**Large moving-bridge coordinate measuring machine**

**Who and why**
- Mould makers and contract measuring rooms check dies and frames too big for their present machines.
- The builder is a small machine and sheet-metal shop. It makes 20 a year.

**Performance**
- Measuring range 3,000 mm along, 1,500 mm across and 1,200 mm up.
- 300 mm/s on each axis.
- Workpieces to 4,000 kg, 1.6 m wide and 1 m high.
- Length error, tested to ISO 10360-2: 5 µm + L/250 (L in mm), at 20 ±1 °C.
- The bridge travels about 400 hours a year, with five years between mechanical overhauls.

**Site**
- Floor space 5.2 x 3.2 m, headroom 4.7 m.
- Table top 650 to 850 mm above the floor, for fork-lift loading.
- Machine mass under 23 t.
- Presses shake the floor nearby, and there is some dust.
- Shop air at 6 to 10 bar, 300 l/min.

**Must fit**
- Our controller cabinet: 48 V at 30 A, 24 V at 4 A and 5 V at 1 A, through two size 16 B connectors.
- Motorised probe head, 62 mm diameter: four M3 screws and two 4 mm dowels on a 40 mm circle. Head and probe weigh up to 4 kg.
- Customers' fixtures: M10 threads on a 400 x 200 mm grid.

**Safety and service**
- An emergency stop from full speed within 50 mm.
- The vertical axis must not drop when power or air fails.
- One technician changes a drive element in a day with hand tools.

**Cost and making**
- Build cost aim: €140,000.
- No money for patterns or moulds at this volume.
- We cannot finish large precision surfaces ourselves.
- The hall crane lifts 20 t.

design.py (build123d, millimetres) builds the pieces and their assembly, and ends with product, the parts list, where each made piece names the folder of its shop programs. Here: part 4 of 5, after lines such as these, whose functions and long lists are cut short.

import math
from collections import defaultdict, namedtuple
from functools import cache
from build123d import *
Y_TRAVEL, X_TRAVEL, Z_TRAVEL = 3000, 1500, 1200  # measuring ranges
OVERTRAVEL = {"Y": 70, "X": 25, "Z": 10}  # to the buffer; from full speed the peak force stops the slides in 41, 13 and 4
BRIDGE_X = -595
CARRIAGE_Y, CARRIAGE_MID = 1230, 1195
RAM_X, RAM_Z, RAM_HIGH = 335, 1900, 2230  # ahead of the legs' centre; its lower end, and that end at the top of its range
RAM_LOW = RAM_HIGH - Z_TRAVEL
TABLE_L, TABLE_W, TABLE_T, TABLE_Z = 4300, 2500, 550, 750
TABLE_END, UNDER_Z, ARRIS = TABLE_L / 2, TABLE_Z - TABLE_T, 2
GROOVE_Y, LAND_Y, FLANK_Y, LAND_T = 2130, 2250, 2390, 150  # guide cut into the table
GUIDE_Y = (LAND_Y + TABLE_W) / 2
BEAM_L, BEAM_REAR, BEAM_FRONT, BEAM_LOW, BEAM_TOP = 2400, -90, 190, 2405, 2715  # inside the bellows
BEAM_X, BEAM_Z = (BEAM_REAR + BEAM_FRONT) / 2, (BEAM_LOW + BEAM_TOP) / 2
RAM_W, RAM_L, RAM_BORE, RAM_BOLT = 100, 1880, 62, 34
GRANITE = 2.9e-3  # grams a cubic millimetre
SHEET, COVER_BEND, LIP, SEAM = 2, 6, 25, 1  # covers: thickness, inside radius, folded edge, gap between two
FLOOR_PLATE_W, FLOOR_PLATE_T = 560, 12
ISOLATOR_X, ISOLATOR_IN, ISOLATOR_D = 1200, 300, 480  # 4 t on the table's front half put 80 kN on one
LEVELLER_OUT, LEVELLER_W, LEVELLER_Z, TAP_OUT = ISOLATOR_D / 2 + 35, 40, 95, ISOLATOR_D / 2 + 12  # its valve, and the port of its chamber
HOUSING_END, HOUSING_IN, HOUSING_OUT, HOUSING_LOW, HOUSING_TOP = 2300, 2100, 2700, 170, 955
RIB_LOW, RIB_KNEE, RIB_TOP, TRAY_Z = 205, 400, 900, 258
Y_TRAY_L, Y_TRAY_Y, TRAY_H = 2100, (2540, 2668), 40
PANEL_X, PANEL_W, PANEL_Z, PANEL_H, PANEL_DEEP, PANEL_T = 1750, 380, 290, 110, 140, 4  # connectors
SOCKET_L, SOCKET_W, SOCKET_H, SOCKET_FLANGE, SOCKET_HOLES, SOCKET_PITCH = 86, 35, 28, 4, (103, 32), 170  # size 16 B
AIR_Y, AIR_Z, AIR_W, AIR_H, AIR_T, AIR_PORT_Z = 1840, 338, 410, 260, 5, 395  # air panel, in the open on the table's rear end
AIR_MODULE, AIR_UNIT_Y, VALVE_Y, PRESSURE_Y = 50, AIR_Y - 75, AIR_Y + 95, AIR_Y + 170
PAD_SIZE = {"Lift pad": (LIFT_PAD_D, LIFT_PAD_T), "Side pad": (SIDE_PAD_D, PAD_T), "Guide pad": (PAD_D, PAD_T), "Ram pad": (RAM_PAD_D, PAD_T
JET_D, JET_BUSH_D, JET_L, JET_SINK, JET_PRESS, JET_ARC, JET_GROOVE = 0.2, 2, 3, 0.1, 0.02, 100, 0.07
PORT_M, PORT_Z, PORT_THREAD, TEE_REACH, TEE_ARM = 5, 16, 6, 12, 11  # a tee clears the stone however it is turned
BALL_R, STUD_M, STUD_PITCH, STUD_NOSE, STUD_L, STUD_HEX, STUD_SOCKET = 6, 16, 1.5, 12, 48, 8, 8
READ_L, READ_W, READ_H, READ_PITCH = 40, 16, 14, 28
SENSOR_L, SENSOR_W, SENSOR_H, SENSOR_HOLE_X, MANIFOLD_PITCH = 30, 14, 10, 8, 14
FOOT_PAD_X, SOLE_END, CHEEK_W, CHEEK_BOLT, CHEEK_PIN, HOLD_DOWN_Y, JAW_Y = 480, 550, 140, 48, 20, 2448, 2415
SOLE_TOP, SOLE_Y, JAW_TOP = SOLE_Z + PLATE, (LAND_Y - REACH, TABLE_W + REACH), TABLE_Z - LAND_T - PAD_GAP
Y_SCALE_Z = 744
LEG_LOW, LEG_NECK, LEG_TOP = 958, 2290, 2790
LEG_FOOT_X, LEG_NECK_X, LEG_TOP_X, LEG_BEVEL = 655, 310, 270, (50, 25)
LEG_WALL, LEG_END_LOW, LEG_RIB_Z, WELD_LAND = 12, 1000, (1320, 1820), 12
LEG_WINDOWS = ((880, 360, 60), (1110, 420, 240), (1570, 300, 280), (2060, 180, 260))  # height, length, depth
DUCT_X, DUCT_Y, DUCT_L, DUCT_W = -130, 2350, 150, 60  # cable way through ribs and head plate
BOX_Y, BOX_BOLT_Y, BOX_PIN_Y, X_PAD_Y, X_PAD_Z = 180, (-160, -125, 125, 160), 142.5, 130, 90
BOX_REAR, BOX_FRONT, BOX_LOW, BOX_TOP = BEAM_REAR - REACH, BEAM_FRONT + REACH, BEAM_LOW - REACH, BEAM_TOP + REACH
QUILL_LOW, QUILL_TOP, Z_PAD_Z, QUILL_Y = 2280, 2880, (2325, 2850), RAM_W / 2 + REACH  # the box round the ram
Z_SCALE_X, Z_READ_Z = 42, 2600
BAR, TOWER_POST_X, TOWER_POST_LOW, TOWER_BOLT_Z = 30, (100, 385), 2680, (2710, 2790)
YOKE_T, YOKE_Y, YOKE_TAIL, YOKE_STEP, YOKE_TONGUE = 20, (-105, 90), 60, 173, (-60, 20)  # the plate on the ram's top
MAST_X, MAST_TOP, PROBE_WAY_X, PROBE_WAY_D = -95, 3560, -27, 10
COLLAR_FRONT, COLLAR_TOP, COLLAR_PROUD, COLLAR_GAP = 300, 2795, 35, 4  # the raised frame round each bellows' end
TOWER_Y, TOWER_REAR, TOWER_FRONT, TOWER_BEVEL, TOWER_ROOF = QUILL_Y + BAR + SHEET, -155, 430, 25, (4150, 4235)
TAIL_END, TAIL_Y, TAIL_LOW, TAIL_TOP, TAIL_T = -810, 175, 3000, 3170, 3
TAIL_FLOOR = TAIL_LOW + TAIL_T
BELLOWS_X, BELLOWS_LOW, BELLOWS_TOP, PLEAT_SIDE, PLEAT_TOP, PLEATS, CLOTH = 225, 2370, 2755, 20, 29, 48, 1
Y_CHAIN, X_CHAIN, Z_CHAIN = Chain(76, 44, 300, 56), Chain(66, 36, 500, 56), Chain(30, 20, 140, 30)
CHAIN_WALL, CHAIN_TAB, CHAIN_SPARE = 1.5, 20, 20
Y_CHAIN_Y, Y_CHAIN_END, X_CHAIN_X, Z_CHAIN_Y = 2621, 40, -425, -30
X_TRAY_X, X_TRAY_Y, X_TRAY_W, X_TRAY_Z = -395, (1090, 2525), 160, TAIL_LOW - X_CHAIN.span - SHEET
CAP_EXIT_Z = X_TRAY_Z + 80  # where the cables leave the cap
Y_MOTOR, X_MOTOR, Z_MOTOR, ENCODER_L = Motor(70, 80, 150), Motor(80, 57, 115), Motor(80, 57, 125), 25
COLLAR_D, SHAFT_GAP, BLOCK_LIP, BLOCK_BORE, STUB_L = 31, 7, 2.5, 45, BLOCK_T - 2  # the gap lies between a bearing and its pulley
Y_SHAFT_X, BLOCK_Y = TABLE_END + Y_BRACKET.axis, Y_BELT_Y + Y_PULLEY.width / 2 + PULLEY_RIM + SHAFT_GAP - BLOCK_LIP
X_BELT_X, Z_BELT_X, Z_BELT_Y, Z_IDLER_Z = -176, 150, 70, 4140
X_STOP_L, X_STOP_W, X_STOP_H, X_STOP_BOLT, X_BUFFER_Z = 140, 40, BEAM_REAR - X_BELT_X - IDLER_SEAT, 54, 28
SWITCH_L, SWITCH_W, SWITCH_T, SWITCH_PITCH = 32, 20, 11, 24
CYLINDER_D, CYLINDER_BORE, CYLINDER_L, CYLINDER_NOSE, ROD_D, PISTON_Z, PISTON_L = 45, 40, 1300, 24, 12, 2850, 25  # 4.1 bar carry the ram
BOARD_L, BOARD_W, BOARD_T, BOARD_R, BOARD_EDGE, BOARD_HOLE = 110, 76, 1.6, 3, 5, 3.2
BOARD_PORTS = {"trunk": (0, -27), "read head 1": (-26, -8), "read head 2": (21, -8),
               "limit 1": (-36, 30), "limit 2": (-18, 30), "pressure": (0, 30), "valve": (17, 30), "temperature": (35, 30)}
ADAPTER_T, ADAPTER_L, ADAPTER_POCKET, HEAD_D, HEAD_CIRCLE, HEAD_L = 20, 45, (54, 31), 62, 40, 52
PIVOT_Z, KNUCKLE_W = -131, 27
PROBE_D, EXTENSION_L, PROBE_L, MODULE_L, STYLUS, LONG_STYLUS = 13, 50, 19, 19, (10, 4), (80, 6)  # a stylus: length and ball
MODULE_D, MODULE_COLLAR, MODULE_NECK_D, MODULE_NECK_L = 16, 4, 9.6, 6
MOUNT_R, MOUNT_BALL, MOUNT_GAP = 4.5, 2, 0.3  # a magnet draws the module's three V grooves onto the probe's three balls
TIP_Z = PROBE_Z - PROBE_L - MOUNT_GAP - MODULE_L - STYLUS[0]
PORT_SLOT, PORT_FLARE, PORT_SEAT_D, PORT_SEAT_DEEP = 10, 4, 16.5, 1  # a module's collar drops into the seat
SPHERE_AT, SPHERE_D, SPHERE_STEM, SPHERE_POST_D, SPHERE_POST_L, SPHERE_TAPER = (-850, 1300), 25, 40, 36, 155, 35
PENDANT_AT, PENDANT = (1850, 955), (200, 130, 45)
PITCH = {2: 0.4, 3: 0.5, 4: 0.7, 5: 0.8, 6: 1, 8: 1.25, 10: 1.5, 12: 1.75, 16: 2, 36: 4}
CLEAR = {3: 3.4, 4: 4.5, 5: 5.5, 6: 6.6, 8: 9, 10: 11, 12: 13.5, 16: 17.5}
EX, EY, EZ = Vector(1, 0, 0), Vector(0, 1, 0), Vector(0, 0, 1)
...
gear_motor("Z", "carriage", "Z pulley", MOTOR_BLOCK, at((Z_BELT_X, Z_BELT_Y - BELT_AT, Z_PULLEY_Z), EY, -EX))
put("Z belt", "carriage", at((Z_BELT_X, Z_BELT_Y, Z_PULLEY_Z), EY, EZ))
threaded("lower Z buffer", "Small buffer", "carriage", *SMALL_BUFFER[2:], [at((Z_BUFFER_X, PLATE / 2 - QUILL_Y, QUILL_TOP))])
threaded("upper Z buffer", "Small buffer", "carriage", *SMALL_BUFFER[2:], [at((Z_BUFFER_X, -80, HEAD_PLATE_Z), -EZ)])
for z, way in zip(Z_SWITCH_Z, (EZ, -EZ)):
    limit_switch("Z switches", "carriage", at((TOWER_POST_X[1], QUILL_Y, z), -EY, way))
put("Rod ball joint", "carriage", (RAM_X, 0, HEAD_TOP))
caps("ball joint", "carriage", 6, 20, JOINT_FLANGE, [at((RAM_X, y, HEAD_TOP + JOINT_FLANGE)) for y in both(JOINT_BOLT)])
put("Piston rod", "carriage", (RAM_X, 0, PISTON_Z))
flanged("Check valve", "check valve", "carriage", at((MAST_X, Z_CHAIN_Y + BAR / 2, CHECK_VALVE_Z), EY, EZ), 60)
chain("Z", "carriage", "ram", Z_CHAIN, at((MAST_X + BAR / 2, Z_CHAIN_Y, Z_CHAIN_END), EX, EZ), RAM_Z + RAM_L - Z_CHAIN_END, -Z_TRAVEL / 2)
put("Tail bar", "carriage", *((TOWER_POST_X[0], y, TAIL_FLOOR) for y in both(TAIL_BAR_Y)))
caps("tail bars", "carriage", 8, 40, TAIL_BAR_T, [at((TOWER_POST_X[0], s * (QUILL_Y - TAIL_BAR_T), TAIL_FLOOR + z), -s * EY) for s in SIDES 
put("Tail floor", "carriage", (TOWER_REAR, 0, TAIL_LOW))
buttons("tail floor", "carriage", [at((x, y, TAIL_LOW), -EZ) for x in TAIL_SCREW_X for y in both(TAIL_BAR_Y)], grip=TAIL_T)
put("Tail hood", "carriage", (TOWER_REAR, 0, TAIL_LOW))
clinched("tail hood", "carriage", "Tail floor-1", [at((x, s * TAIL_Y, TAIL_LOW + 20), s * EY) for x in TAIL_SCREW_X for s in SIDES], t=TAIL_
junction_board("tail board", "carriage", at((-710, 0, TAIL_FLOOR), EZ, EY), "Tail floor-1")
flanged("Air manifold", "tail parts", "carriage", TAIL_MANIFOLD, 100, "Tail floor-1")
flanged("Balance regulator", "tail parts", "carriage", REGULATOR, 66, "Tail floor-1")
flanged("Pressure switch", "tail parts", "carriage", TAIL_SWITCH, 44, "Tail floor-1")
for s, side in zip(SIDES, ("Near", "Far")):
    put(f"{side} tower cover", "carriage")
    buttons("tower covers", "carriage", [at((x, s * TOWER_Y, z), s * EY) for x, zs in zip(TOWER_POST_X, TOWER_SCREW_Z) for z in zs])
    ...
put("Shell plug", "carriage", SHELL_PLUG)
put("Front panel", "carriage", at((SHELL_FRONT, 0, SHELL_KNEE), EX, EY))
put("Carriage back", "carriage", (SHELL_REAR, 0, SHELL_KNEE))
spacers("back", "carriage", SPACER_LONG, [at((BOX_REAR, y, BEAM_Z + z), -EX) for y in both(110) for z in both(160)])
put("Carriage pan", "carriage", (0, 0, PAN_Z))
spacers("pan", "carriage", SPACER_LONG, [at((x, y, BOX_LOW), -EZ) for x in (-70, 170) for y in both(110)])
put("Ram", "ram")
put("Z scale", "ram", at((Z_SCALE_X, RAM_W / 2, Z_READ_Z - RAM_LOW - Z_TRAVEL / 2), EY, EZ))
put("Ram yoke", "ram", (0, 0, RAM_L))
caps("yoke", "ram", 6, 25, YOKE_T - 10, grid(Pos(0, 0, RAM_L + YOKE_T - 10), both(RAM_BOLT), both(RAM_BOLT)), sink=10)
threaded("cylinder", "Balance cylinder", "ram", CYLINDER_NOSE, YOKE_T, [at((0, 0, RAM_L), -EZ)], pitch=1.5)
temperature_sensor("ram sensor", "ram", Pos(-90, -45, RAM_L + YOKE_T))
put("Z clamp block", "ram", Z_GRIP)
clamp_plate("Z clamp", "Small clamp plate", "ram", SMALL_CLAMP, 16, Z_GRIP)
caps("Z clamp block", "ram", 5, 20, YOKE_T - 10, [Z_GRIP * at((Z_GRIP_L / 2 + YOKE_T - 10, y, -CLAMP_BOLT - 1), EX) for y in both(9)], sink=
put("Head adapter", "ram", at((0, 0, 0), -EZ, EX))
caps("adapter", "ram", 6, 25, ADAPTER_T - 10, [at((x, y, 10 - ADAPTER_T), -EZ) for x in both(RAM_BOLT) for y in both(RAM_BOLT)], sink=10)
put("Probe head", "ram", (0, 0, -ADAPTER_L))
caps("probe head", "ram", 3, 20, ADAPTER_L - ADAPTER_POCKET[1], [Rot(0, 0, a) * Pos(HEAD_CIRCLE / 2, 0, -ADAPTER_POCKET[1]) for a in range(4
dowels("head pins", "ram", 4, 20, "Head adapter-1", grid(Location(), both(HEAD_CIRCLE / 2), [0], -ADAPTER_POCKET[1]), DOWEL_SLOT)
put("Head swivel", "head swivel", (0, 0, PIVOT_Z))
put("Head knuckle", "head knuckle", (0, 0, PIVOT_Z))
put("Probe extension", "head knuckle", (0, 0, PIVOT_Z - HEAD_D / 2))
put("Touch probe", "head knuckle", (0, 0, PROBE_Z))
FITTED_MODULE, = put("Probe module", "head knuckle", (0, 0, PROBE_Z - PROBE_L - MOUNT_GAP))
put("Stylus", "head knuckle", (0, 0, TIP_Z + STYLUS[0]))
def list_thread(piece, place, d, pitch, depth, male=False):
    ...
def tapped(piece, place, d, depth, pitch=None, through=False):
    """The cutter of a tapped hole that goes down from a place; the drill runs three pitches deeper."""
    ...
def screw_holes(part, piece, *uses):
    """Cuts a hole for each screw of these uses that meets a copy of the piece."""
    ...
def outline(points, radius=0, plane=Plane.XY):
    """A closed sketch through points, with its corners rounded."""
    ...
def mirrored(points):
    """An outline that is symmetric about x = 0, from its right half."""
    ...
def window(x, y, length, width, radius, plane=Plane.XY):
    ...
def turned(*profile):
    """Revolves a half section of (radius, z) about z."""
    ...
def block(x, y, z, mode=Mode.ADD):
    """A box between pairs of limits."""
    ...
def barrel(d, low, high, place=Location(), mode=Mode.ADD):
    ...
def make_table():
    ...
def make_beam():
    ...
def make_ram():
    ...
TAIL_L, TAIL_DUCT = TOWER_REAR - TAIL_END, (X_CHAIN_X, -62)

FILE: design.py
@cache
def make_x_bellows(length):
    """Pleats over the beam's top and down both sides."""
    def frame(y, inner):
        x, z = BELLOWS_X - PLEAT_SIDE * inner, BELLOWS_TOP - BELLOWS_LOW - PLEAT_TOP * inner
        half = [(x, 0), (x, z)]
        return Wire.make_polygon([(u, y, v) for u, v in mirrored(half) + mirrored([(x - CLOTH, 0), (x - CLOTH, z - CLOTH)])[::-1]])

    with BuildPart() as part:
        add(Solid.make_loft([frame(length * k / (2 * PLEATS), k % 2) for k in range(2 * PLEATS + 1)], ruled=True))
    return part.part


@cache
def make_chain(size, moving, nearest):
    bend, r = loop_at(moving, nearest), size.span / 2

    def band(inset, past):
        outer, inner = r - inset, r - size.height + inset
        with BuildSketch(Plane.XZ) as sketch:
            with BuildLine():
                ThreePointArc((bend, r - outer), (bend - outer, r), (bend, r + outer))
                Polyline((bend, r + outer), (moving + past, r + outer), (moving + past, r + inner), (bend, r + inner))
                ThreePointArc((bend, r + inner), (bend - inner, r), (bend, r - inner))
                Polyline((bend, r - inner), (past, r - inner), (past, r - outer), (bend, r - outer))
            make_face()
        return sketch.sketch

    middle = r - size.height / 2
    links = [Pos(x, 0, r + s * middle) for s, end in zip(SIDES, (0, moving)) for x in range(int(end - size.pitch), int(bend), -size.pitch)]
    count = int(math.pi * middle / size.pitch)
    links += [Pos(bend, 0, r) * Rot(0, -180 * (k + 0.5) / count, 0) * Pos(0, 0, middle) for k in range(1, count - 1)]
    with BuildPart() as part:
        extrude(band(0, 0), size.width / 2, both=True)
        extrude(band(CHAIN_WALL, 1), size.width / 2 - CHAIN_WALL, both=True, mode=Mode.SUBTRACT)
        with Locations(*links):
            Box(0.55 * size.pitch, size.width - 8, size.height + 10, mode=Mode.SUBTRACT)
        for x, z in ((0, 0), (moving, size.span - CHAIN_WALL)):
            block((x, x + CHAIN_TAB), both(size.width / 2), (z, z + CHAIN_WALL))
            for y in both(size.width / 2 - 7):
                barrel(CLEAR[4], z, z + CHAIN_WALL, Pos(x + CHAIN_TAB / 2, y), Mode.SUBTRACT)
    return part.part


@cache
def make_probe_head():
    with BuildPart() as part:
        r = HEAD_D / 2
        turned((0, 0), (r, 0), (r, 8 - HEAD_L), (r - 8, -HEAD_L), (15.05, -HEAD_L), (15.05, 15 - HEAD_L), (0, 15 - HEAD_L))
        screw_holes(part, "Probe head", "probe head", "head pins")
    return part.part


@cache
def make_head_swivel():
    """The ball of the head, about the pivot, slotted for the knuckle."""
    neck = -ADAPTER_L - HEAD_L - PIVOT_Z
    with BuildPart() as part:
        Sphere(HEAD_D / 2)
        barrel(40, 20, neck)
        barrel(30, neck, neck + 15)
        barrel(HEAD_D + 0.2, -KNUCKLE_W / 2, KNUCKLE_W / 2, at((0, 0, 0), EY), Mode.SUBTRACT)
    return part.part


@cache
def make_head_knuckle():
    with BuildPart() as part:
        barrel(HEAD_D - 4, 0.05 - KNUCKLE_W / 2, KNUCKLE_W / 2 - 0.05, at((0, 0, 0), EY))
        barrel(20, -HEAD_D / 2, 0)
        add(tapped("Head knuckle", at((0, 0, -HEAD_D / 2), -EZ), 8, 8, through=True), mode=Mode.SUBTRACT)
    return part.part


def probe_barrel(piece, length):
    """A stud M8 on top, as trigger probes have it."""
    list_thread(piece, at((0, 0, 0), -EZ), 8, PITCH[8], 6, male=True)
    turned((0, 6), (4, 6), (4, 0), (PROBE_D / 2, 0), (PROBE_D / 2, -length), (0, -length))


@cache
def make_probe_extension():
    with BuildPart() as part:
        probe_barrel("Probe extension", EXTENSION_L)
        add(tapped("Probe extension", at((0, 0, -EXTENSION_L), -EZ), 8, 8, through=True), mode=Mode.SUBTRACT)
    return part.part


@cache
def make_touch_probe():
    """The body of a module probe: three balls, which are also its contacts, stand round the magnet in its end."""
    with BuildPart() as part:
        probe_barrel("Touch probe", PROBE_L)
        with Locations((0, 0, -PROBE_L)), PolarLocations(MOUNT_R, 3):
            Sphere(MOUNT_BALL / 2)
    return part.part


@cache
def make_probe_module():
    """It holds the trigger's seats and the stylus' thread; its neck fits the rack's comb."""
    r, neck, shoulder = MODULE_D / 2, MODULE_NECK_D / 2, -MODULE_COLLAR - MODULE_NECK_L
    deep = MOUNT_BALL / math.sqrt(2) - MOUNT_GAP
    vee = Solid.extrude(outline([(-deep, 0), (0, -deep), (deep, 0)], plane=Plane.YZ.offset(MOUNT_R - MOUNT_BALL)).face(), EX * r)
    with BuildPart() as part:
        turned((0, 0), (r, 0), (r, -MODULE_COLLAR), (neck, -MODULE_COLLAR), (neck, shoulder), (r, shoulder), (r, shoulder - 3), (2.5, -MODULE_L), (0, -MODULE_L))
        add([Rot(0, 0, a) * vee for a in (0, 120, 240)], mode=Mode.SUBTRACT)
        add(tapped("Probe module", at((0, 0, -MODULE_L), -EZ), 2, 5, through=True), mode=Mode.SUBTRACT)
    return part.part


@cache
def make_stylus(piece, size):
    length, ball = size
    list_thread(piece, at((0, 0, 0), -EZ), 2, PITCH[2], 3, male=True)
    with BuildPart() as part:
        turned((0, 3), (1, 3), (1, 0), (1.5, 0), (1.5, -3), (ball / 5, -5), (ball / 5, -length), (0, -length))
        with Locations((0, 0, -length)):
            Sphere(ball / 2)
    return part.part


@cache
def make_reference_sphere():
    list_thread("Reference sphere", Location(), 6, PITCH[6], 9, male=True)
    with BuildPart() as part:
        turned((0, -9), (3, -9), (3, 0), (7, 0), (7, 8), (4, 14), (4, SPHERE_STEM), (0, SPHERE_STEM))
        with Locations((0, 0, SPHERE_STEM)):
            Sphere(SPHERE_D / 2)
    return part.part


@cache
def make_pendant():
    length, width, height = PENDANT
    with BuildPart() as part:
        extrude(window(0, 0, length, width, 20), height)
        with Locations((-45, 0, height)):
            Cone(22, 8, 20, align=(Align.CENTER, Align.CENTER, Align.MIN))
        barrel(24, height + 20, height + 52, Pos(-45, 0))
        with Locations((35, -28, height)), GridLocations(22, 22, 4, 2):
            Box(16, 16, 3)
    return part.part


@cache
def make_stop_button():
    with BuildPart() as part:
        turned((0, 0), (11, 0), (11, 12), (19, 12), (19, 20), (12, 25), (0, 25))
    return part.part


# ================================================================ what each piece is made of, or bought as

STEEL, SHEET_STEEL, ALLOY, ALLOY_SHEET = "mild steel S235", "steel DC01", "aluminium 6061-T6", "aluminium 5052-H32"
DARK, WHITE, STONE = "#1f2123 paint", "#eeeef0 paint", "#3d3e3f paint"
MADE = [
    (STEEL, DARK, ["Floor plate", "Long rail", "Cross rail", "Sole plate", "Leg side", "Leg end", "Lower leg rib", "Upper leg rib", "Leg head",
                   "Post channel", "Post back", "Post floor", "Post head"]),
    (STEEL, "zinc steel", ["Inner cheek", "Outer cheek", "Hold-down jaw", "Y stop", "Housing rib", "Connector panel", "Chain driver", "Air panel", "Bearing retainer"]),
    (SHEET_STEEL, DARK, ["Side skirt", "End skirt", "Inner wall", "Outer wall", "Rear end cap", "Front end cap", "Inner strap", "Outer strap",
                         "Y chain tray", "X chain tray"]),
    (ALLOY_SHEET, DARK, ["Leg panel", "Leg head cover", "Support panel", "Near tower cover", "Far tower cover", "Front panel", "Tray arm"]),
    (ALLOY_SHEET, WHITE, ["Leg edge cover", "Cap hood", "Cap inner plate", "Cap outer plate", "Rear wing", "Front wing", "Near shell", "Far shell",
                          "Near collar", "Far collar", "Cable lid", "Carriage back", "Carriage pan", "Tail floor", "Tail hood"]),
    (ALLOY, "aluminium", ["Top plate", "Bottom plate", "Rear plate", "Front plate", "Quill side", "Quill front", "Rear post", "Front post", "Chain mast",
                          "Head plate", "Tail bar", "Ram yoke", "Head riser", "Drive block", "Idler block", "Y motor bracket", "Motor block",
                          "Motor plate", "Y clamp block", "X stop", "Idler lug", "X clamp block", "Z clamp block", "Big idler", "Small idler",
                          "Big bearing spacer", "Small bearing spacer", "Shaft spacer", "Rack foot", "Rack post", "Rack rail", "Port comb"]),
    (ALLOY, "black aluminium", [*PAD_SIZE, *(f"{pad} face" for pad in PAD_SIZE), "Head adapter"]),
    ("steel C45", "blackened steel", ["Ball screw", "Ball seat", "Drive shaft", "Idler axle", "Axle washer", "End washer", "Small eccentric"]),
    ("stainless steel 304", "stainless steel", ["Table insert", "Lifting insert", "Sphere post", "Ball keeper"]),
    ("FR4", "green", ["Junction board"]),
    (ALLOY, "aluminium", ["Glide rail"]),
]
STANDARD = {"Cap screw": "ISO4762", "Button screw": "ISO7380", "Set screw": "ISO4026", "Washer": "ISO7089", "Stud": "ROD", "Dowel": "ISO2338"}
CATALOGUE = {
    "Lock nut": "ISO4035 M16x1.5", "Clinch nut": "CLINCH M4", "Small clinch nut": "CLINCH M3",
    "Shaft bearing inner ring": "BEARING 6205", "Shaft bearing outer ring": "BEARING 6205",
    "Big bearing inner ring": "BEARING 6004", "Big bearing outer ring": "BEARING 6004",
    "Small bearing inner ring": "BEARING 6903", "Small bearing outer ring": "BEARING 6903",
}
GEAR_MOTOR = {
    "Y": "DC servo gear motor 48 V 400 W, 10:1, with encoder",
    "X": "DC servo gear motor 48 V 150 W, 20:1, with encoder",
    "Z": "DC servo gear motor 48 V 100 W, 20:1, with encoder and 24 V spring brake of 1 N m",
}
HEAD, BALANCE, JOYSTICK = "indexing probe head with servo motor and encoder on each axis, 24 V", "low-friction air cylinder 40 x 1250", "joystick pendant 24 V with emergency stop"
BOUGHT = {  # sold as, material, finish, grams
    "Table": ("granite table 4300 x 2500 x 550, lapped, with its guide and fixing inserts", "granite", STONE, None),
    "Beam": ("granite beam 2400 x 280 x 310, lapped, with fixing inserts", "granite", STONE, None),
    "Ram": ("granite ram 1880 x 100 x 100, bored and lapped, with fixing inserts", "granite", STONE, None),
    "Air isolator": ("air isolator 480 with levelling valve, 90 kN at 6 bar", "aluminium", "black paint", 37000),
    "Slave isolator": ("air isolator 480 without valve, 90 kN at 6 bar", "aluminium", "black paint", 36500),
    "Beam washer": ("heavy washer DIN 7349 M16", "steel", "zinc steel", 48),
    "Glide tape": ("double-sided acrylic foam tape 12 x 2, 2235 long", "foam", "grey rubber", 40),
    "Shell plug": ("blanking plug for a 36 hole", "LDPE", "black plastic", 5),
    "Y scale": ("self-adhesive steel tape scale 8 x 3180", "stainless steel", "gold", 40),
    "X scale": ("self-adhesive steel tape scale 8 x 1590", "stainless steel", "gold", 20),
    "Z scale": ("self-adhesive steel tape scale 8 x 1260", "stainless steel", "gold", 16),
    "Read head": ("optical encoder read head 5 V, 0.1 micron", "aluminium", "black paint", 20),
    "Limit switch": ("photoelectric limit sensor 24 V with background suppression, range 35 mm", "PBT", "yellow plastic", 15),
    "Temperature sensor": ("Pt100 surface temperature sensor", "aluminium", "aluminium", 10),
    "Big buffer": ("rubber buffer 50 x 30, stud M10", "rubber", "black rubber", 90),
    "Small buffer": ("polyurethane buffer 25 x 20, 90 Shore A, stud M6", "rubber", "black rubber", 20),
    "Rear Y bellows": ("flat way bellows 314 wide, 70 to 3220 long", "fabric", "black fabric", 1300),
    "Front Y bellows": ("flat way bellows 314 wide, 70 to 3220 long", "fabric", "black fabric", 1500),
    "Near X bellows": ("way bellows with stiffeners, U section 450 x 385, 70 to 1800 long", "fabric", "black fabric", 2300),
    "Far X bellows": ("way bellows with stiffeners, U section 450 x 385, 70 to 1800 long", "fabric", "black fabric", 2100),
    "Y chain": ("plastic cable chain 76 x 44, with strain-relief combs", "PA6", "black plastic", 1500),
    "X chain": ("plastic cable chain 66 x 36, with strain-relief combs", "PA6", "black plastic", 900),
    "Z chain": ("plastic cable chain 30 x 20, with strain-relief combs", "PA6", "black plastic", 250),
    "Motor socket": ("heavy-duty socket size 16 B, 40 poles, 10 A", "aluminium", "grey paint", 220),
    "Signal socket": ("heavy-duty socket size 16 B, 107 poles, 10 A", "aluminium", "grey paint", 220),
    "Air coupling": ("bulkhead air coupling plug DN 7.2, M16 x 1.5", "brass", "nickel", 45),
    "Air service unit": ("air service unit G1/4: shut-off valve, filters and regulator", "aluminium", "grey paint", 1500),
    "Solenoid valve": ("solenoid valve 2/2 G1/4, normally closed, 24 V 4 W", "aluminium", "grey paint", 330),
    "Pressure switch": ("pressure sensor 24 V, 0 to 10 bar, with switching output", "PBT", "black plastic", 70),
    "Balance regulator": ("relieving precision air regulator G1/4, with a non-return valve in its inlet", "aluminium", "grey paint", 350),
    "Check valve": ("pilot-operated check valve G1/4 with hand vent", "aluminium", "grey paint", 120),
    "Air manifold": ("air manifold with six push-in ports and one in its end", "aluminium", "aluminium", 120),
    "Air tee": ("push-in branch tee M5 for 4 mm tube", "brass", "nickel", 7),
    "Air elbow": ("push-in elbow M5 for 4 mm tube", "brass", "nickel", 5),
    "Air jet": ("sapphire jet 0.2 in a brass bush 2 x 3", "brass", "brass", 0.06),

    "Disc spring stack": ("disc springs DIN 2093 A 25, two in series", "spring steel", "blackened steel", 9),
    "Side spring stack": ("disc springs DIN 2093 A 25, two in series, for 2,000 N", "spring steel", "blackened steel", 9),
    "Carriage spring stack": ("disc springs DIN 2093 A 25, two in series, for 1,840 N", "spring steel", "blackened steel", 9),
    "Light spring stack": ("disc springs DIN 2093 B 25, two in series", "spring steel", "blackened steel", 5),
    "Edge protector": ("edge protector clip for 2 mm sheet", "rubber", "black rubber", 6),
    "Shaft key": ("parallel key DIN 6885 A 8 x 7 x 32", "steel", "steel", 13),
    "Y pulley": ("timing pulley AT10, 16 teeth, for a 50 belt", "aluminium", "aluminium", 240),
    "Y wheel": ("timing pulley AT5, 60 teeth, for a 25 belt", "aluminium", "aluminium", 560),
    "Motor pulley": ("timing pulley AT5, 24 teeth, for a 25 belt", "aluminium", "aluminium", 70),
    "Y belt": ("steel-corded toothed belt 50 AT10-9020, endless", "rubber", "black rubber", 2600),
    "X belt": ("steel-corded toothed belt 25 AT5-4635, endless", "rubber", "black rubber", 380),
    "Z belt": ("steel-corded toothed belt 25 AT5-2775, endless", "rubber", "black rubber", 230),
    "Reduction belt": ("toothed belt 25 AT5-720", "rubber", "black rubber", 60),
    "Big clamp plate": ("toothed belt clamp plate 50 AT10", "aluminium", "aluminium", 190),
    "Small clamp plate": ("toothed belt clamp plate 25 AT5", "aluminium", "aluminium", 26),
    "Y motor": (GEAR_MOTOR["Y"], "steel", "black paint", 4200),
    "Y motor shaft": (GEAR_MOTOR["Y"], "steel", "steel", 120),
    "X motor": (GEAR_MOTOR["X"], "steel", "black paint", 3000),
    "X motor shaft": (GEAR_MOTOR["X"], "steel", "steel", 120),
    "Z motor": (GEAR_MOTOR["Z"], "steel", "black paint", 3100),
    "Z motor shaft": (GEAR_MOTOR["Z"], "steel", "steel", 120),
    "Balance cylinder": (BALANCE, "aluminium", "aluminium", 1300),
    "Piston rod": (BALANCE, "stainless steel", "stainless steel", 1100),
    "Rod ball joint": ("flanged ball joint M12 x 1.25 with air passage", "steel", "zinc steel", 280),
    "Probe head": (HEAD, "aluminium", "black paint", 330),
    "Head swivel": (HEAD, "aluminium", "black paint", 200),
    "Head knuckle": (HEAD, "aluminium", "aluminium", 120),
    "Probe extension": ("probe extension M8 x 50", "aluminium", "aluminium", 20),
    "Touch probe": ("touch trigger probe body with an M8 stud and a magnetic three-point mount", "stainless steel", "stainless steel", 13),
    "Probe module": ("stylus module for that mount, with its magnet and an M2 thread", "stainless steel", "stainless steel", 10),
    "Stylus": ("stylus M2 x 10 with a 4 mm ruby ball", "stainless steel", "#b0172b paint", 0.5),
    "Long stylus": ("stylus M2 x 80 with a 6 mm ball", "stainless steel", "stainless steel", 3),
    "Reference sphere": ("ceramic reference sphere 25 on a stem M6", "ceramic", "white ceramic", 50),
    "Pendant": (JOYSTICK, "ABS", "dark grey plastic", 900),
    "Stop button": (JOYSTICK, "ABS", "red plastic", 20),
    "Spacer M5x100": ("hexagon spacer M5 x 100, male and female", "steel", "zinc steel", 47),
    "Spacer M5x25": ("hexagon spacer M5 x 25, male and female", "steel", "zinc steel", 12),
    "Spacer M3x10": ("hexagon spacer M3 x 10, male and female", "brass", "nickel", 2),
}


def folder_of(piece):
    return piece.lower().replace(" ", "_").replace("-", "_")


def piece_table():
    stones = {"Table": make_table(), "Beam": make_beam(), "Ram": make_ram()}
    table = {piece: {"folder": folder_of(piece), "material": material, "finish": finish} for material, finish, group in MADE for piece in group}
    for piece, (name, material, finish, grams) in BOUGHT.items():
        table[piece] = {"bought": name, "material": material, "finish": finish, "grams": grams or round(stones[piece].volume * GRANITE)}
    for piece in PLACES.keys() - table.keys():
        kind, _, size = piece.rpartition(" ")
        table[piece] = {"bought": CATALOGUE.get(piece) or f"{STANDARD[kind]} {size}"}
    for axis in "XYZ":
        table[f"{axis} chain"]["flexible"] = True
    for piece, threads in THREADS.items():
        table[piece]["threads"] = [{**thread, "from": listed(thread["from"]), "to": listed(thread["to"])} for thread in threads]
    return {piece: table[piece] for piece in PLACES}


def listed(vector, digits=4):
    return [round(v, digits) + 0 for v in vector]


def copies(*names):
    """A piece's name stands for all its copies."""
    return [copy for name in names for copy in ([f"{name}-{k + 1}" for k in range(len(PLACES[name]))] if name in PLACES else [name])]


def pairs(word, first, *others):
    return [[a, b, word] for a in copies(first) for b in copies(*others)]


# ================================================================ joins: MAG fillets on steel, TIG on cap and collars, epoxy for the inserts and the pads' faces, adhesive backs on scales, foam tape under glide rails

JOINS += [
    *pairs("weld", "Leg side", "Sole plate", "Leg end", "Lower leg rib", "Upper leg rib", "Leg head"),
    *pairs("weld", "Post channel", "Post back", "Post floor", "Post head"),
    *pairs("weld", "Post back", "Post head"),
    *pairs("weld", "Cap hood", "Cap inner plate", "Cap outer plate"),
    *pairs("weld", "Near collar", "Near shell"),
    *pairs("weld", "Far collar", "Far shell"),
    *pairs("snap", "Shell plug", "Near shell"),
    *pairs("rests", "Table", "Air isolator", "Slave isolator"),
    *pairs("rests", "Pendant", "Table"),
    *([module, "Port comb-1", "rests"] for module in STORED_MODULES),
    [FITTED_MODULE, "Touch probe-1", "magnet"],
    *pairs("glue", "Table insert", "Table"),
    *pairs("glue", "Lifting insert", "Table"),
    *pairs("glue", "Y scale", "Table"),
    *pairs("glue", "Beam", "X scale", "Glide tape"),
    *([rail, tape, "glue"] for rail, tape in zip(copies("Glide rail"), copies("Glide tape"))),
    *pairs("glue", "Ram", "Z scale"),
    *pairs("clamp", "Edge protector", "Cable lid"),
    *pairs("glue", "Rear Y bellows", "Rear end cap", "Leg edge cover-1"),
    *pairs("glue", "Front Y bellows", "Front end cap", "Leg edge cover-2"),
    *pairs("glue", "Near X bellows", "Rear wing", "Front wing", "Near shell"),
    *pairs("glue", "Far X bellows", "Cap inner plate", "Far shell"),
]


# ================================================================ order of assembly

def start(*names):
    return [{"put": copies(*names)}]


def bring(way, travel, *names):
    return [{"put": copies(*names), "from": listed(way), "travel": travel}]


def own(copy, way):
    return (place_of(copy) * Pos(way)).position - place_of(copy).position


def offer(way, travel, *names):
    """Each copy comes in along a direction of its own frame; those that share it go in together."""
    ways = defaultdict(list)
    for copy in copies(*names):
        ways[tuple(listed(own(copy, way)))].append(copy)
    return [step for world, group in ways.items() for step in bring(world, travel, *group)]


def screws(*uses, clear=5):
    return [step for use in uses for step in offer(EZ, SCREWS[use][0].length + SCREWS[use][0].sink + clear, *(screw.copy for screw in SCREWS[use]))]


def built(name, way, travel, *steps):
    """A group that is built aside and then brought in."""
    return [{"group": name, "steps": [step for some in steps for step in some]}, *bring(way, travel, f"@{name}")]


def from_side(move, steps):
    """Steps whose copies first come sideways, by this move, to where their straight way in begins."""
    return [{"put": step["put"], "path": [listed(Vector(step["from"]) * step["travel"]), listed(move)]} for step in steps]


def laid_in(how, *names):
    return [{"put": [copy], "in_place": how} for copy in copies(*names)]


def pads(*uses):
    """Each pad is made up at the bench with its ball screws captive. They are run into the plate from the stone's side, by a key from the other, and get their nuts."""
    steps = []
    for pad in (pad for use in uses for pad in PADS[use]):
        stacked = [offer(EZ, 20, *parts) for parts in (pad.jets, [pad.back], [pad.tee], pad.stacks, pad.seats, pad.balls)]
        steps += built(f"{pad.back} set", own(pad.back, -EZ), STUD_L, start(pad.face), *stacked, offer(-EY, 18, *pad.keepers), offer(EZ, 10, *pad.screws))
        steps += offer(EZ, 20, *pad.nuts)
    return steps


def reader(number, use):
    return offer(-EZ, 20, f"Head riser-{number}") + offer(-EZ, 20, f"Read head-{number}") + screws(use)


def board(number, use):
    return screws(f"{use} spacers") + offer(EZ, 30, f"Junction board-{number}") + screws(use)


def motor(axis, bracket, number, way, *washers):
    return built(f"{axis} drive", way, 150, start(bracket), bring(own(bracket, -EZ), 70, f"{axis} motor", f"{axis} motor shaft"), screws(f"{axis} motor"),
                 offer(EZ, 40, f"Motor pulley-{number}"), offer(EZ, 10, f"End washer-{number}"), screws(f"{axis} shaft end")) + offer(EZ, 10, *washers) + screws(f"{axis} bracket")


def rings(size, number):
    return f"{size} bearing inner ring-{number}", f"{size} bearing outer ring-{number}"


def idler_set(axis, size, number, axle, washer, travel=40):
    drum = f"{size} idler-{number}"
    return [*built(f"{axis} idler", own(drum, EZ), travel, start(drum), offer(EZ, 70, *rings(size, 2 * number - 1)), offer(EZ, 70, f"{size} bearing spacer-{number}"),
                   offer(EZ, 30, *rings(size, 2 * number)), offer(-EZ, 70, f"{axle}-{number}")), *offer(EZ, 10, washer), *screws(f"{axis} idler")]


def nuts_in(sheet):
    return offer(EZ, 5, *(nut for nut, other, _ in JOINS if other == sheet and "clinch nut" in nut.lower()))


def with_nuts(way, travel, *names):
    """Sheets whose nuts are pressed in at the bench."""
    return [step for sheet in copies(*names) for step in built(f"{sheet} with nuts", way, travel, start(sheet), nuts_in(sheet))]


# The legs stand in braces until the beam is bolted on. Dowel holes between two made pieces are reamed through both once these are set square.
# The screws of the drives, and of all that moves, go in with medium thread lock.
ORDER = [step for steps in (
    # Frame and table
    start("Floor plate"), bring(EZ, 50, "Long rail"), screws("long rails"), bring(EZ, 100, "Cross rail"), screws("cross rails"),
    bring(EZ, 150, "Air isolator", "Slave isolator"), screws("isolators"),
    offer(-EY, 50, "Side skirt", "End skirt"), screws("skirts"),
    built("table", EZ, 100, start("Table"), bring(EZ, 250, "Table insert", "Lifting insert"), bring(EY, 20, "Y scale", "Temperature sensor-1"), screws("table sensor")),

    # Legs and beam
    built("drive leg", -EX, TABLE_END + BRIDGE_X + LEG_FOOT_X,
          start("Sole plate"), bring(EZ, 50, "Leg side-1"), bring(EY, 300, "Lower leg rib", "Upper leg rib"), bring(EY, 50, "Leg side-2"),
          offer(EZ, 50, "Leg end"), bring(EZ, 50, "Leg head"),
          pads("lift pads"), bring(-EZ, 50, "Inner cheek", "Outer cheek"), screws("cheeks", "cheek pins"), bring(-EZ, 50, "Hold-down jaw"), screws("jaws", "jaw pins"),
          pads("inner pads", "outer pads", "hold-down pads"), reader(1, "Y read head"),
          bring(EZ, 20, "Air manifold-1"), from_side(-EY * 200, screws("foot manifold", clear=20)), bring(-EZ, 50, "Y clamp block"), screws("Y clamp block")),
    built("support leg", EZ, 50,
          start("Post channel"), bring(-EY, 250, "Post floor"), bring(-EY, 50, "Post back"), bring(EZ, 50, "Post head"), pads("support pad")),
    bring(EZ, 45, "Dowel 12x40"),
    built("beam", EZ, 50, start("Beam"), bring(-EZ, 20, "X scale"), bring(EZ, 20, "Temperature sensor-2", "Glide tape"), bring(EZ, 20, "Glide rail"), screws("beam sensor")),
    bring(EZ, 50, "Beam washer"), screws("beam bolts", clear=BEAM_SINK),

    # Carriage, ram and tower
    built("carriage top", EZ, 50, start("Top plate"), bring(EZ, 50, "Rear post", "Chain mast"), screws("post feet"), pads("top pads"),
          motor("Z", "Motor block-2", 3, EZ)),
    built("quill", EX, 100, start("Front plate"), bring(EX, 50, "Quill side"), screws("quill sides", "quill sides pins"),
          pads("front pads", "ram rear pads", "ram near pads", "ram far pads"), reader(3, "Z read head"),
          built("quill front", EX, 100, start("Quill front"), pads("ram front pads")), screws("quill front", "quill front pins", "lower Z buffer")),
    built("carriage bottom", -EX, 450, start("Bottom plate"), pads("bottom pads"), reader(2, "X read head")), screws("front plate", "front plate pins"),
    built("carriage rear", -EX, 100, start("Rear plate"), pads("rear pads"), bring(-EX, 20, "X clamp block"), screws("X clamp block")), screws("rear plate", "rear plate pins"),
    built("ram", EZ, QUILL_TOP - RAM_Z + 100, start("Ram"), bring(EY, 20, "Z scale"),
          built("counterbalance", EZ, CYLINDER_L + 50, start("Ram yoke"), bring(-EZ, 420, "Balance cylinder", "Piston rod"), bring(-EZ, 20, "Z clamp block"),
                bring(EZ, 20, "Temperature sensor-3"), screws("Z clamp block", "ram sensor")), screws("yoke")),
    bring(-EY, 50, "Front post-1"),
    built("far post", EY, 50, start("Front post-2"), bring(-EY, 15, "Limit switch-5", "Limit switch-6"), screws("Z switches")), screws("front posts"),
    built("tower head", EZ, 100, start("Head plate"), bring(-EZ, 20, "Idler lug"), screws("idler lug", "upper Z buffer"),
          idler_set("Z", "Small", 2, "Small eccentric", "Washer M8-4")), screws("head plate"),
    bring(EZ, 60, "Rod ball joint"), screws("ball joint"),

    # Drives and stops
    laid_in("wound", "Z belt"), bring(EY, 80, "Small clamp plate-2"), screws("Z clamp"),
    bring(-EX, 50, "X stop"), screws("X stops", "X buffers"), bring(-EX, 50, "Limit switch-3", "Limit switch-4"), screws("X switches"),
    bring(EY, 50, "Motor plate"), screws("motor plate"), motor("X", "Motor block-1", 2, EY), idler_set("X", "Small", 1, "Small eccentric", "Washer M8-3"), laid_in("wound", "X belt"),
    bring(-EX, 80, "Small clamp plate-1"), screws("X clamp"),
    built("Y shaft", -EX, 100, start("Drive block"),
          built("spindle", EY, 170, start("Drive shaft"), offer(-EZ, 100, *rings("Shaft", 1)), offer(EZ, 80, *rings("Shaft", 2))),
          offer(EZ, 70, "Bearing retainer"), screws("retainer"), offer(-EZ, 90, "Shaft spacer-1"), offer(EZ, 70, "Shaft spacer-2"),
          offer(EZ, 20, "Shaft key"), offer(-EZ, 80, "Y pulley"), offer(EZ, 80, "Y wheel"), screws("Y pulley", "Y wheel")),
    bring(EX, 50, "Idler block"), screws("Y blocks"), idler_set("Y", "Big", 1, "Idler axle", "Washer M12-1", STUB_L + 10),
    offer(EZ, 20, "Axle washer"), screws("axle clamp", "take-up"),
    bring(EY, 150, "Y stop"), screws("Y stops", "Y buffers"), motor("Y", "Y motor bracket-1", 1, -EX, "Washer M8-1", "Washer M8-2"), laid_in("wound", "Reduction belt"),
    laid_in("wound", "Y belt"), bring(-EY, 100, "Big clamp plate"), from_side(-EY * 300, screws("Y clamp")),
    bring(EY, 50, "Limit switch-1", "Limit switch-2"), screws("Y switches"),

    # Air, boards and cable chains
    built("air panel", -EX, 50, start("Air panel"), bring(-EX, 50, "Air service unit", "Solenoid valve", "Pressure switch-1"), screws("air parts")), screws("air panel"),
    built("connectors", EY, 50, start("Connector panel"), bring(-EZ, 50, "Motor socket", "Signal socket", "Air coupling"), screws("sockets"),
          bring(EZ, 20, *COUPLING_NUT)), screws("connector panel"),
    board(1, "base board"), board(2, "beam board"),
    with_nuts(EY, 350, "Housing rib"), screws("ribs"), bring(EZ, 100, "Y chain tray-1"), with_nuts(EZ, 100, "Y chain tray-2"), screws("Y trays"),
    bring(EY, 150, "Chain driver"), screws("chain driver"), laid_in("threaded", "Y chain"), screws("Y chain foot", "Y chain head"),
    offer(EY, 50, "Leg panel"), screws("leg panels"), bring(-EY, 20, "Leg head cover-1"), bring(EY, 20, "Leg head cover-2"), screws("leg head covers"),
    bring(-EY, 50, "Tray arm-1"), bring(EY, 50, "Tray arm-2"), screws("tray arms", "leg edges spacers", "cap spacers"),
    built("cap", EZ, 550, start("Cap hood"), nuts_in("Cap hood-1"), bring(-EY, 20, "Cap inner plate"), bring(EY, 20, "Cap outer plate")), screws("cap"),
    built("lid", own("Cable lid-1", EZ), 20, start("Cable lid"), offer(EY, 20, "Edge protector")), screws("cable lid"),
    screws("shells spacers", "back spacers", "pan spacers"), bring(-EX, 150, "Carriage back"), screws("back"),
    with_nuts(EZ, 50, "X chain tray"), screws("X tray"),
    bring(EZ, 80, "Tail bar"), screws("tail bars", clear=1), with_nuts(-EX, 700, "Tail floor"), screws("tail floor"), board(3, "tail board"),
    bring(EZ, 100, "Air manifold-2", "Balance regulator", "Pressure switch-2"), screws("tail parts"),
    bring(EY, 50, "Check valve"), screws("check valve"),
    laid_in("threaded", "X chain", "Z chain"), screws("X chain foot", "X chain head", "Z chain foot", "Z chain head"),

    # Covers, bellows, probe and what stands on the table
    bring(-EY, 200, "Near tower cover"), bring(EY, 200, "Far tower cover"), screws("tower covers"), bring(EZ, 200, "Tail hood"), screws("tail hood"),
    built("near shell", -EY, 250, start("Near shell"), bring(-EY, 20, "Near collar"), nuts_in("Near shell-1"), offer(EZ, 20, "Shell plug")),
    built("far shell", EY, 250, start("Far shell"), bring(EY, 20, "Far collar"), nuts_in("Far shell-1")), screws("shells", clear=COLLAR_PROUD),
    bring(EX, 20, "Front panel"), screws("front panel"), bring(-EZ, 450, "Carriage pan"), screws("pan"),
    offer(EX, 100, "Leg edge cover"), screws("leg edges"),
    with_nuts(-EX, 200, "Rear wing"), with_nuts(EX, 200, "Front wing"), screws("wings"),
    bring(-EY, 200, "Support panel"), screws("support panel"), bring(EZ, 450, "Near X bellows", "Far X bellows"),
    built("inner wall", -EY, 150, start("Inner strap"), nuts_in("Inner strap-1"), bring(-EY, 10, "Inner wall"), screws("inner strap")), screws("inner walls"),
    built("outer wall", EY, 200, start("Outer strap"), nuts_in("Outer strap-1"), bring(EY, 10, "Outer wall"), screws("outer strap")), screws("outer walls"),
    with_nuts(-EX, 200, "Rear end cap"), with_nuts(EX, 200, "Front end cap"), screws("end caps"), bring(EZ, 100, "Rear Y bellows", "Front Y bellows"),
    built("probe head", -EZ, 50, start("Probe head", "Head swivel", "Head knuckle"), bring(EZ, 20, "Head adapter"), screws("probe head", "head pins")), screws("adapter", clear=150),
    bring(-EZ, 20, "Probe extension"), bring(-EZ, 20, "Touch probe"), bring(-EZ, 20, FITTED_MODULE), bring(-EZ, 20, "Stylus"),
    bring(EZ, 30, "Stud M10x30-1", "Stud M10x30-2", "Stud M10x30-3"), bring(EZ, 30, "Rack foot", "Sphere post"),
    bring(EZ, 30, "Stud M10x30-4", "Stud M10x30-5", "Reference sphere"), bring(EZ, 30, "Rack post"), bring(EZ, 30, "Rack rail"), screws("rail"),
    bring(-EZ, 20, "Port comb"), screws("comb"), from_side(EY * 50, bring(EZ, 2 * PORT_SEAT_DEEP, *STORED_MODULES)), bring(-EZ, 20, "Long stylus"), bring(EZ, 50, "Pendant", "Stop button"),
) for step in steps]


# ================================================================ axes

Y_RANGE = [end - BRIDGE_X for end in both(Y_TRAVEL / 2 + OVERTRAVEL["Y"])]  # from buffer to buffer
X_RANGE = [CARRIAGE_MID + end - CARRIAGE_Y for end in both(X_TRAVEL / 2 + OVERTRAVEL["X"])]
Z_RANGE = [RAM_LOW - OVERTRAVEL["Z"] - RAM_Z, RAM_HIGH + OVERTRAVEL["Z"] - RAM_Z]

PIVOT, TIP = (RAM * Pos(0, 0, PIVOT_Z)).position, (RAM * Pos(0, 0, TIP_Z)).position


def joint(name, kind, on, moves, point, axis, span=None):
    return {"name": name, "type": kind, "on": on, "moves": moves, "at": listed(point), "axis": listed(axis), **({"range": span} if span else {})}


def spindle(body, on, copy, axis):
    return joint(body, "hinge", on, body, place_of(copy).position, axis)


def turn_per_mm(size):
    return 360 / (size.teeth * size.pitch)


def probing(side, tilt, gap):
    """The axes' values at which the stylus ball stands on one side of the reference sphere, with a gap between them."""
    ball = Vector(*SPHERE_AT, TABLE_Z + SPHERE_POST_L + SPHERE_STEM) + side * (SPHERE_D / 2 + STYLUS[1] / 2 + gap)
    move = ball - PIVOT - (TIP - PIVOT).rotate(Axis.Y, -tilt)
    return {"Y": round(move.X, 1), "X": round(move.Y, 1), "Z": round(move.Z, 1), "A": tilt}


def pad_flow(use, piece):
    """The air's way through a pad, from its port to its farthest jet."""
    pad = PADS[use][0]
    inlet, jet = place_of(pad.back) * Pos(PAD_SIZE[piece][0] / 2 - PORT_THREAD, 0, PORT_Z), place_of(pad.jets[-1]) * Pos(0, 0, JET_L - 1)
    return {"of": "air", "bar": 5, "in": listed(inlet.position), "out": listed(jet.position), "bore": JET_D}


# ================================================================ cables and hoses
# The ties and adhesive clips that hold them every 200 mm are left off

CABLES = []
POWER, SIGNAL, AIR = (10, "orange rubber"), (7, "grey rubber"), (10, "blue plastic")
PROBE_LEAD, HEAD_LEAD, SENSOR_LEAD, PAD_HOSE = (5, "black rubber"), (4.5, "black rubber"), (3.5, "black rubber"), (4, "blue plastic")
BALANCE_HOSE, ISOLATOR_HOSE = (8, "blue plastic"), (6, "blue plastic")
BEND, STAND_OFF = 4, PORT_Z  # a bend's radius in diameters; how far a hose keeps off the stone's edge
TRAY_RUN, FOOT_RUN, BEAM_RUN, CAP_RUN, TAIL_RUN, QUILL_RUN = TRAY_Z + 10, LEG_WINDOWS[0][0], BEAM_TOP + 3, LEG_TOP - 25, TAIL_LOW + 85, QUILL_TOP + 6
TOWER_IN, RISER_X, YOKE_RUN, UNDER_RUN, FLOOR_RUN = TOWER_REAR + 22, 90, RAM_L + YOKE_T + 12, RIB_LOW - 15, 4
CAP_UNDER, AIR_DROP_Y = HOUSING_LOW - 20, HOUSING_IN - 35  # what leaves the air panel goes down beside the housing, and in under its end cap


def run(body, *corners):
    return [(body, (FRAME[body] * Pos(corner)).position, None) for corner in corners]


def lead(body, copy, point, way, reach):
    """A terminal of a copy, and the straight stretch that leaves it."""
    return [(body, (place_of(copy) * Pos(Vector(point) + way * step)).position, None) for step in (0, reach)]


def cable(kind, *runs):
    """The runs follow one another, and the last, a lead, is walked backward; corners are rounded."""
    (d, finish), corners = kind, [corner for some in (*runs[:-1], runs[-1][::-1]) for corner in some]
    legs = [b[1] - a[1] for a, b in zip(corners, corners[1:])]
    halves = [0, *(math.tan(math.radians(u.get_angle(v) / 2)) for u, v in zip(legs, legs[1:])), 0]
    through = [[corners[0][0], corners[0][1], legs[0]]]
    for k, (body, point, radius) in enumerate(corners[1:-1], 1):
        room = min(legs[k - 1].length / (halves[k - 1] + halves[k] + 1e-9), legs[k].length / (halves[k] + halves[k + 1] + 1e-9))
        cut = halves[k] * (radius or min(BEND * d, room))
        for spot, way in ((point - legs[k - 1].normalized() * cut, legs[k - 1]), (point + legs[k].normalized() * cut, legs[k])):
            if (spot - through[-1][1]).length > 1 and (spot - corners[-1][1]).length > 1:
                through.append([body, spot, way])
    through.append([corners[-1][0], corners[-1][1], legs[-1]])
    CABLES.append({"d": d, "finish": finish, "through": [[body, listed(spot, 1), listed(way.normalized(), 3)] for body, spot, way in through]})


def in_chain(axis, body, carrier, size, lane):
    (moving, nearest), low, high = CHAIN_ENDS[axis], size.height / 2, size.span - size.height / 2
    r = (high - low) / 2
    far = loop_at(moving, nearest) - r
    corners = ((body, CHAIN_TAB, low, None), (body, far, low, r), (body, far, high, r), (carrier, moving, high, None))
    return [(on, (place_of(f"{axis} chain-1") * Pos(x, lane, z)).position, radius) for on, x, z, radius in corners]


def socket(name, x):
    return lead("base", f"{name} socket-1", (x, 0, -20), -EZ, 70)


def terminal(number, name, reach=35):
    return lead(("base", "bridge", "carriage")[number - 1], f"Junction board-{number}", (*BOARD_PORTS[name], BOARD_T + 6), EZ, reach)


def motor_plug(body, axis, size, way):
    middle = Vector(0, size.d / 2 + 6, 20 - size.gear_l - size.length)
    return lead(body, f"{axis} motor-1", middle + Vector(11 * way.X, 6 * way.Y), way, 45)


def switch_lead(body, number, way):
    return lead(body, f"Limit switch-{number}", (way * SWITCH_L / 2, 0, SWITCH_T / 2), EX * way, 18)


def sensor_lead(body, number):
    return lead(body, f"Temperature sensor-{number}", (-SENSOR_L / 2, 0, SENSOR_H / 2), -EX, 18)


def head_lead(body, number, way):
    return lead(body, f"Read head-{number}", (way * READ_L / 2, 0, READ_H / 2), EX * way, 22)


def outlet(number, k, reach=25):
    return lead(("bridge", "carriage")[number - 1], f"Air manifold-{number}", (MANIFOLD_PITCH * (k - 3.5), 0, 30), EZ, reach)


def tee(body, use, k, way):
    """The end of a pad's tee that points this way."""
    copy = PADS[use][k].tee
    side = math.copysign(1, own(copy, EX).dot(way))
    return lead(body, copy, (side * TEE_ARM, 0, TEE_REACH), EX * side, 17)


def leveller(number, side):
    """One of the two ports of an isolator's levelling valve, and the slope from it to the floor beyond the plate."""
    copy = f"Air isolator-{number}"
    foot = place_of(copy) * Pos(side * (FLOOR_PLATE_W / 2 + 50), 10 - ISOLATOR_D / 2, FLOOR_RUN - FLOOR_PLATE_T)
    return lead("base", copy, (side * LEVELLER_W / 2, 17 - LEVELLER_OUT, LEVELLER_Z), EX * side, 40) + run("base", foot.position)


def chamber(copy):
    port, out = lead("base", copy, (0, TAP_OUT, LEVELLER_Z), EY, 60)
    return [port, out, *run("base", (out[1].X, out[1].Y, FLOOR_RUN))]


def onto_tray(x, y):
    return run("base", (x, y, PANEL_Z + 90), (x - 180, y, TRAY_RUN))


def to_foot(lane):
    """Through the Y chain and up beside the foot."""
    y = Y_CHAIN_Y + lane
    return in_chain("Y", "base", "bridge", Y_CHAIN, lane) + run("bridge", (RISER_X + lane, y, Y_DRIVER_Z - Y_CHAIN.height / 2), (RISER_X + lane, y, FOOT_RUN))


def from_base(first, lane):
    return first + onto_tray(first[0][1].X, Y_CHAIN_Y + lane) + run("base", (Y_CHAIN_END + 150, Y_CHAIN_Y + lane, TRAY_RUN)) + to_foot(lane)


def up_leg(lane, x=DUCT_X):
    return run("bridge", (x, DUCT_Y + 1.5 * lane, LEG_RIB_Z[0] - 60), (x, DUCT_Y + 1.5 * lane, BEAM_LOW + 35))


def to_cap(name, lane):
    return from_base(socket(name, lane), lane) + run("bridge", (RISER_X + lane, DUCT_Y + lane, FOOT_RUN), (RISER_X + lane, DUCT_Y + lane, LEG_END_LOW)) + up_leg(lane)


def to_tail(lane, x_lane):
    """Out of the cap, back along the tray, through the X chain and up into the tail."""
    y, out, there = DUCT_Y + 1.5 * lane, CAP_EXIT_Z, X_CHAIN_X + x_lane
    back, turn = 2 * X_TRAY_X + 16 - there, X_TRAY_Y[0] + 30 + x_lane
    return [*run("bridge", (-LEG_TOP_X + 25, y, out), (back, y, out), (back, y - 250, X_TRAY_Z + 12), (back, turn, X_TRAY_Z + 12), (there, turn, X_TRAY_Z + SHEET + X_CHAIN.height / 2)),
            *in_chain("X", "bridge", "carriage", X_CHAIN, x_lane),
            *run("carriage", (there, TAIL_DUCT[1], TAIL_LOW - X_CHAIN.height / 2), (there, TAIL_DUCT[1], TAIL_RUN + 30))]


def along_tail(y):
    return run("carriage", (TOWER_IN, y, TAIL_RUN), (TAIL_END + 190, y, TAIL_RUN))


def to_yoke(lane):
    """Up behind the mast, through the Z chain and over onto the yoke."""
    y, over = Z_CHAIN_Y - lane, MAST_TOP + 25
    return [*run("carriage", (TOWER_IN, y, over), (MAST_X + (BAR + Z_CHAIN.height) / 2, y, over)), *in_chain("Z", "carriage", "ram", Z_CHAIN, lane),
            *run("ram", (YOKE_TAIL - RAM_X - Z_CHAIN.height / 2, y, YOKE_RUN))]


def round_beam(x, y, z):
    return run("carriage", (BEAM_X + x * (BEAM_FRONT - BEAM_X + STAND_OFF), y, BEAM_Z + z * (BEAM_TOP - BEAM_Z + STAND_OFF)))


def round_ram(x, y, z, off=STAND_OFF):
    return run("carriage", (RAM_X + x * (RAM_W / 2 + off), y * (RAM_W / 2 + off), z))


# Motors: one hybrid cable each, with cores for the armature, the encoder and on Z the brake
REAR_X, TRAY_LANE = -TABLE_END + 90, Y_TRAY_Y[0] + 10
cable(POWER, socket("Motor", -25), onto_tray(PANEL_X - SOCKET_PITCH / 2 - 25, TRAY_LANE), run("base", (-Y_SHAFT_X - 46, TRAY_LANE, TRAY_RUN)), motor_plug("base", "Y", Y_MOTOR, -EX))
cable(POWER, to_cap("Motor", 28), run("bridge", (DUCT_X + 30, X_PULLEY_Y + 34, BEAM_Z - 56)), motor_plug("bridge", "X", X_MOTOR, -EX))
cable(POWER, to_cap("Motor", 16), to_tail(16, -22), run("carriage", (TOWER_IN, -85, TAIL_RUN + 30), (Z_BELT_X, -85, TAIL_RUN + 30), (Z_BELT_X, -141, TAIL_LOW - 20)),
      motor_plug("carriage", "Z", Z_MOTOR, EY))

# Trunks to the three junction boards, the Y read head, the probe head and the pendant
cable(SIGNAL, socket("Signal", -35)[:1], run("base", (PANEL_X + SOCKET_PITCH / 2 - 35, SOCKET_Y, PANEL_Z + 140)), terminal(1, "trunk", 60))
cable(SIGNAL, to_cap("Signal", -21), run("bridge", (DUCT_X, DUCT_Y - 30, CAP_RUN)), terminal(2, "trunk", 32))
cable(SIGNAL, to_cap("Signal", -5), to_tail(-5, 1), run("carriage", (X_CHAIN_X - 90, 10, TAIL_RUN + 30)), terminal(3, "trunk", 94))
cable(HEAD_LEAD, from_base(terminal(1, "read head 1", 110), -29),
      run("bridge", (FOOT_PAD_X - 200, SOLE_Y[1] + 20, FOOT_RUN), (FOOT_PAD_X - 200, SOLE_Y[1] + 20, Y_SCALE_Z), (FOOT_PAD_X - 90, TABLE_W + 26, Y_SCALE_Z)), head_lead("bridge", 1, -1))
cable(PROBE_LEAD, to_cap("Signal", -13), to_tail(-13, 11), run("carriage", (TOWER_IN, Z_CHAIN_Y + 5, TAIL_RUN + 30)), to_yoke(-5),
      run("ram", (PROBE_WAY_X, 0, YOKE_RUN), (PROBE_WAY_X, 0, 200), (0, 0, 60)), lead("ram", "Probe head-1", (0, 0, 0), EZ, 60))
cable(PROBE_LEAD, lead("base", "Pendant-1", (PENDANT[0] / 2, 0, 8), EX, 60),
      run("base", (TABLE_END - 80, HOUSING_IN - 60, TABLE_Z + 3), (TABLE_END + 14, HOUSING_IN - 60, TABLE_Z + 14), (TABLE_END + 14, HOUSING_IN - 60, HOUSING_LOW - 20),
          (PANEL_X + 230, SOCKET_Y, HOUSING_LOW - 20), (PANEL_X + 230, SOCKET_Y, PANEL_Z + 90)), socket("Signal", 30))

# Sensors and valve of the base
for k, (name, first) in enumerate((("valve", lead("base", "Solenoid valve-1", (0, 65, 28), EY, 25)), ("pressure", lead("base", "Pressure switch-1", (0, 15, 28), EY, 60)))):
    x, y = -TABLE_END - 55 - 5 * k, TRAY_LANE + 17 + 5 * k
    cable(SENSOR_LEAD, first, run("base", (x, AIR_DROP_Y, first[1][1].Z), (x, AIR_DROP_Y, CAP_UNDER), (x, y, CAP_UNDER), (x, y, TRAY_RUN), (PANEL_X - 500, y, TRAY_RUN), (PANEL_X - 400, y, RIB_KNEE)), terminal(1, name))
cable(SENSOR_LEAD, switch_lead("base", 1, -1), run("base", (REAR_X + 40, FLANK_Y + 20, RIB_KNEE + 60), (REAR_X + 140, TRAY_LANE + 27, PANEL_Z + 20), (REAR_X + 240, TRAY_LANE + 27, TRAY_RUN),
                                                   (PANEL_X - 500, TRAY_LANE + 27, TRAY_RUN), (PANEL_X - 400, TRAY_LANE + 27, RIB_KNEE)), terminal(1, "limit 1"))
cable(SENSOR_LEAD, switch_lead("base", 2, -1), run("base", (PANEL_X - 200, FLANK_Y + 50, RIB_KNEE + 90)), terminal(1, "limit 2"))
cable(SENSOR_LEAD, sensor_lead("base", 1), run("base", (PANEL_X - 400, FLANK_Y + 55, RIB_KNEE + 40)), terminal(1, "temperature"))

# Sensors of the beam
NEAR_STOP, FAR_STOP = (CARRIAGE_MID + y for y in both(X_STOP_FACE))
X_SWITCH_WAYS = ([(NEAR_STOP + 2, BEAM_Z + 34), (NEAR_STOP + 2, BEAM_Z + X_STOP_L / 2), (NEAR_STOP - 12, BEAM_Z + X_PAD_Z)], [(FAR_STOP - 12, X_SWITCH_Z[1] + 42)])  # beyond the pads' reach
for number, name, way, x in zip((3, 4), ("limit 1", "limit 2"), X_SWITCH_WAYS, (BEAM_REAR + 13, BEAM_REAR + 18)):
    y, face = way[-1][0], BEAM_REAR - SWITCH_T / 2
    cable(SENSOR_LEAD, switch_lead("bridge", number, 1), run("bridge", *((face, *point) for point in way), (face, y, BEAM_RUN + 2), (x, y + 40, BEAM_RUN), (x, LAND_Y + 20, BEAM_RUN), (x, DUCT_Y - 40, CAP_RUN)),
          terminal(2, name, 32))
cable(SENSOR_LEAD, sensor_lead("bridge", 2), run("bridge", (BEAM_X + 72, BEAM_L - 75, CAP_RUN)), terminal(2, "temperature", 32))

# Sensors of carriage and ram
cable(HEAD_LEAD, head_lead("carriage", 2, 1), run("carriage", (BEAM_X + 30, 42, BEAM_LOW - 18), (BEAM_REAR - 24, -55, BEAM_LOW - 18), (BEAM_REAR - 24, -55, BEAM_TOP + 22),
                                                  (-50, 0, BEAM_TOP + 22), (-50, 0, TAIL_RUN)), along_tail(0), terminal(3, "read head 1", 64))
cable(HEAD_LEAD, head_lead("carriage", 3, 1), run("carriage", (RAM_X - 25, 66, Z_READ_Z + 90), (RAM_X - 25, 160, Z_READ_Z + 90), (BOX_FRONT + 15, 160, BOX_TOP + 22), (-20, 160, BOX_TOP + 22),
                                                  (-20, 8, BOX_TOP + 22), (-20, 8, TAIL_RUN)), along_tail(8), terminal(3, "read head 2", 64))
for number, name, y, z in ((5, "limit 1", 16, TAIL_RUN - 3), (6, "limit 2", 22, TAIL_RUN + 3)):
    cable(SENSOR_LEAD, switch_lead("carriage", number, 1), run("carriage", *((x, QUILL_Y - SWITCH_T / 2, z) for x in (TOWER_POST_X[1], 0)), (-60, y, TAIL_RUN)),
          along_tail(y), terminal(3, name, 64))
cable(SENSOR_LEAD, terminal(3, "temperature", 64), along_tail(-8)[:0:-1], run("carriage", (TOWER_IN, Z_CHAIN_Y - 5, TAIL_RUN)), to_yoke(5),
      run("ram", (YOKE_STEP - RAM_X - 40, -45, YOKE_RUN)), sensor_lead("ram", 3))
cable(SENSOR_LEAD, lead("carriage", "Pressure switch-2", (0, 0, 48), EZ, 34), terminal(3, "pressure", 64))

# Air: coupling, service unit, valve and pressure switch, then through the chains to the two manifolds
# The fittings of bought air parts, and the plugs in their spare ports, are left off
INLET_Y, INLET_RISE, AIR_LINE_X = AIR_UNIT_Y - 2 * AIR_MODULE - 36, PANEL_X - PANEL_W / 2 - 20, -TABLE_END - AIR_T - 30
cable(AIR, lead("base", "Air coupling-1", (0, 0, 16), EZ, 170),
      run("base", (INLET_RISE, SOCKET_Y, PANEL_Z + 186), (INLET_RISE, SOCKET_Y, UNDER_RUN), (REAR_X, SOCKET_Y, UNDER_RUN),
          (AIR_LINE_X, SOCKET_Y, CAP_UNDER - 15), (AIR_LINE_X, INLET_Y, CAP_UNDER - 15)),
      lead("base", "Air service unit-1", (2 * AIR_MODULE + 4, 0, 30), EX, 32))
cable(AIR, lead("base", "Air service unit-1", (-2 * AIR_MODULE - 4, 0, 30), -EX, 15), lead("base", "Solenoid valve-1", (22, 0, 30), EX, 15))
cable(AIR, lead("base", "Solenoid valve-1", (-22, 0, 30), -EX, 12), lead("base", "Pressure switch-1", (15, 0, 30), EX, 12))
cable(AIR, lead("base", "Pressure switch-1", (-15, 0, 30), -EX, AIR_DROP_Y - PRESSURE_Y - 15),
      run("base", (AIR_LINE_X, AIR_DROP_Y, CAP_UNDER), (AIR_LINE_X, TRAY_LANE + 10, CAP_UNDER), (AIR_LINE_X, TRAY_LANE + 10, TRAY_RUN),
          (Y_CHAIN_END + 110, TRAY_LANE + 10, TRAY_RUN), (Y_CHAIN_END + 110, Y_CHAIN_Y + 5, TRAY_RUN + 14)), to_foot(5),
      run("bridge", (RISER_X + 5, GUIDE_Y + 40, FOOT_RUN)), lead("bridge", "Air manifold-1", (43, 0, 13), EX, RISER_X - 38))
cable(AIR, outlet(1, 4, 120), up_leg(5), to_tail(5, -10), outlet(2, 2, TAIL_RUN - TAIL_FLOOR))
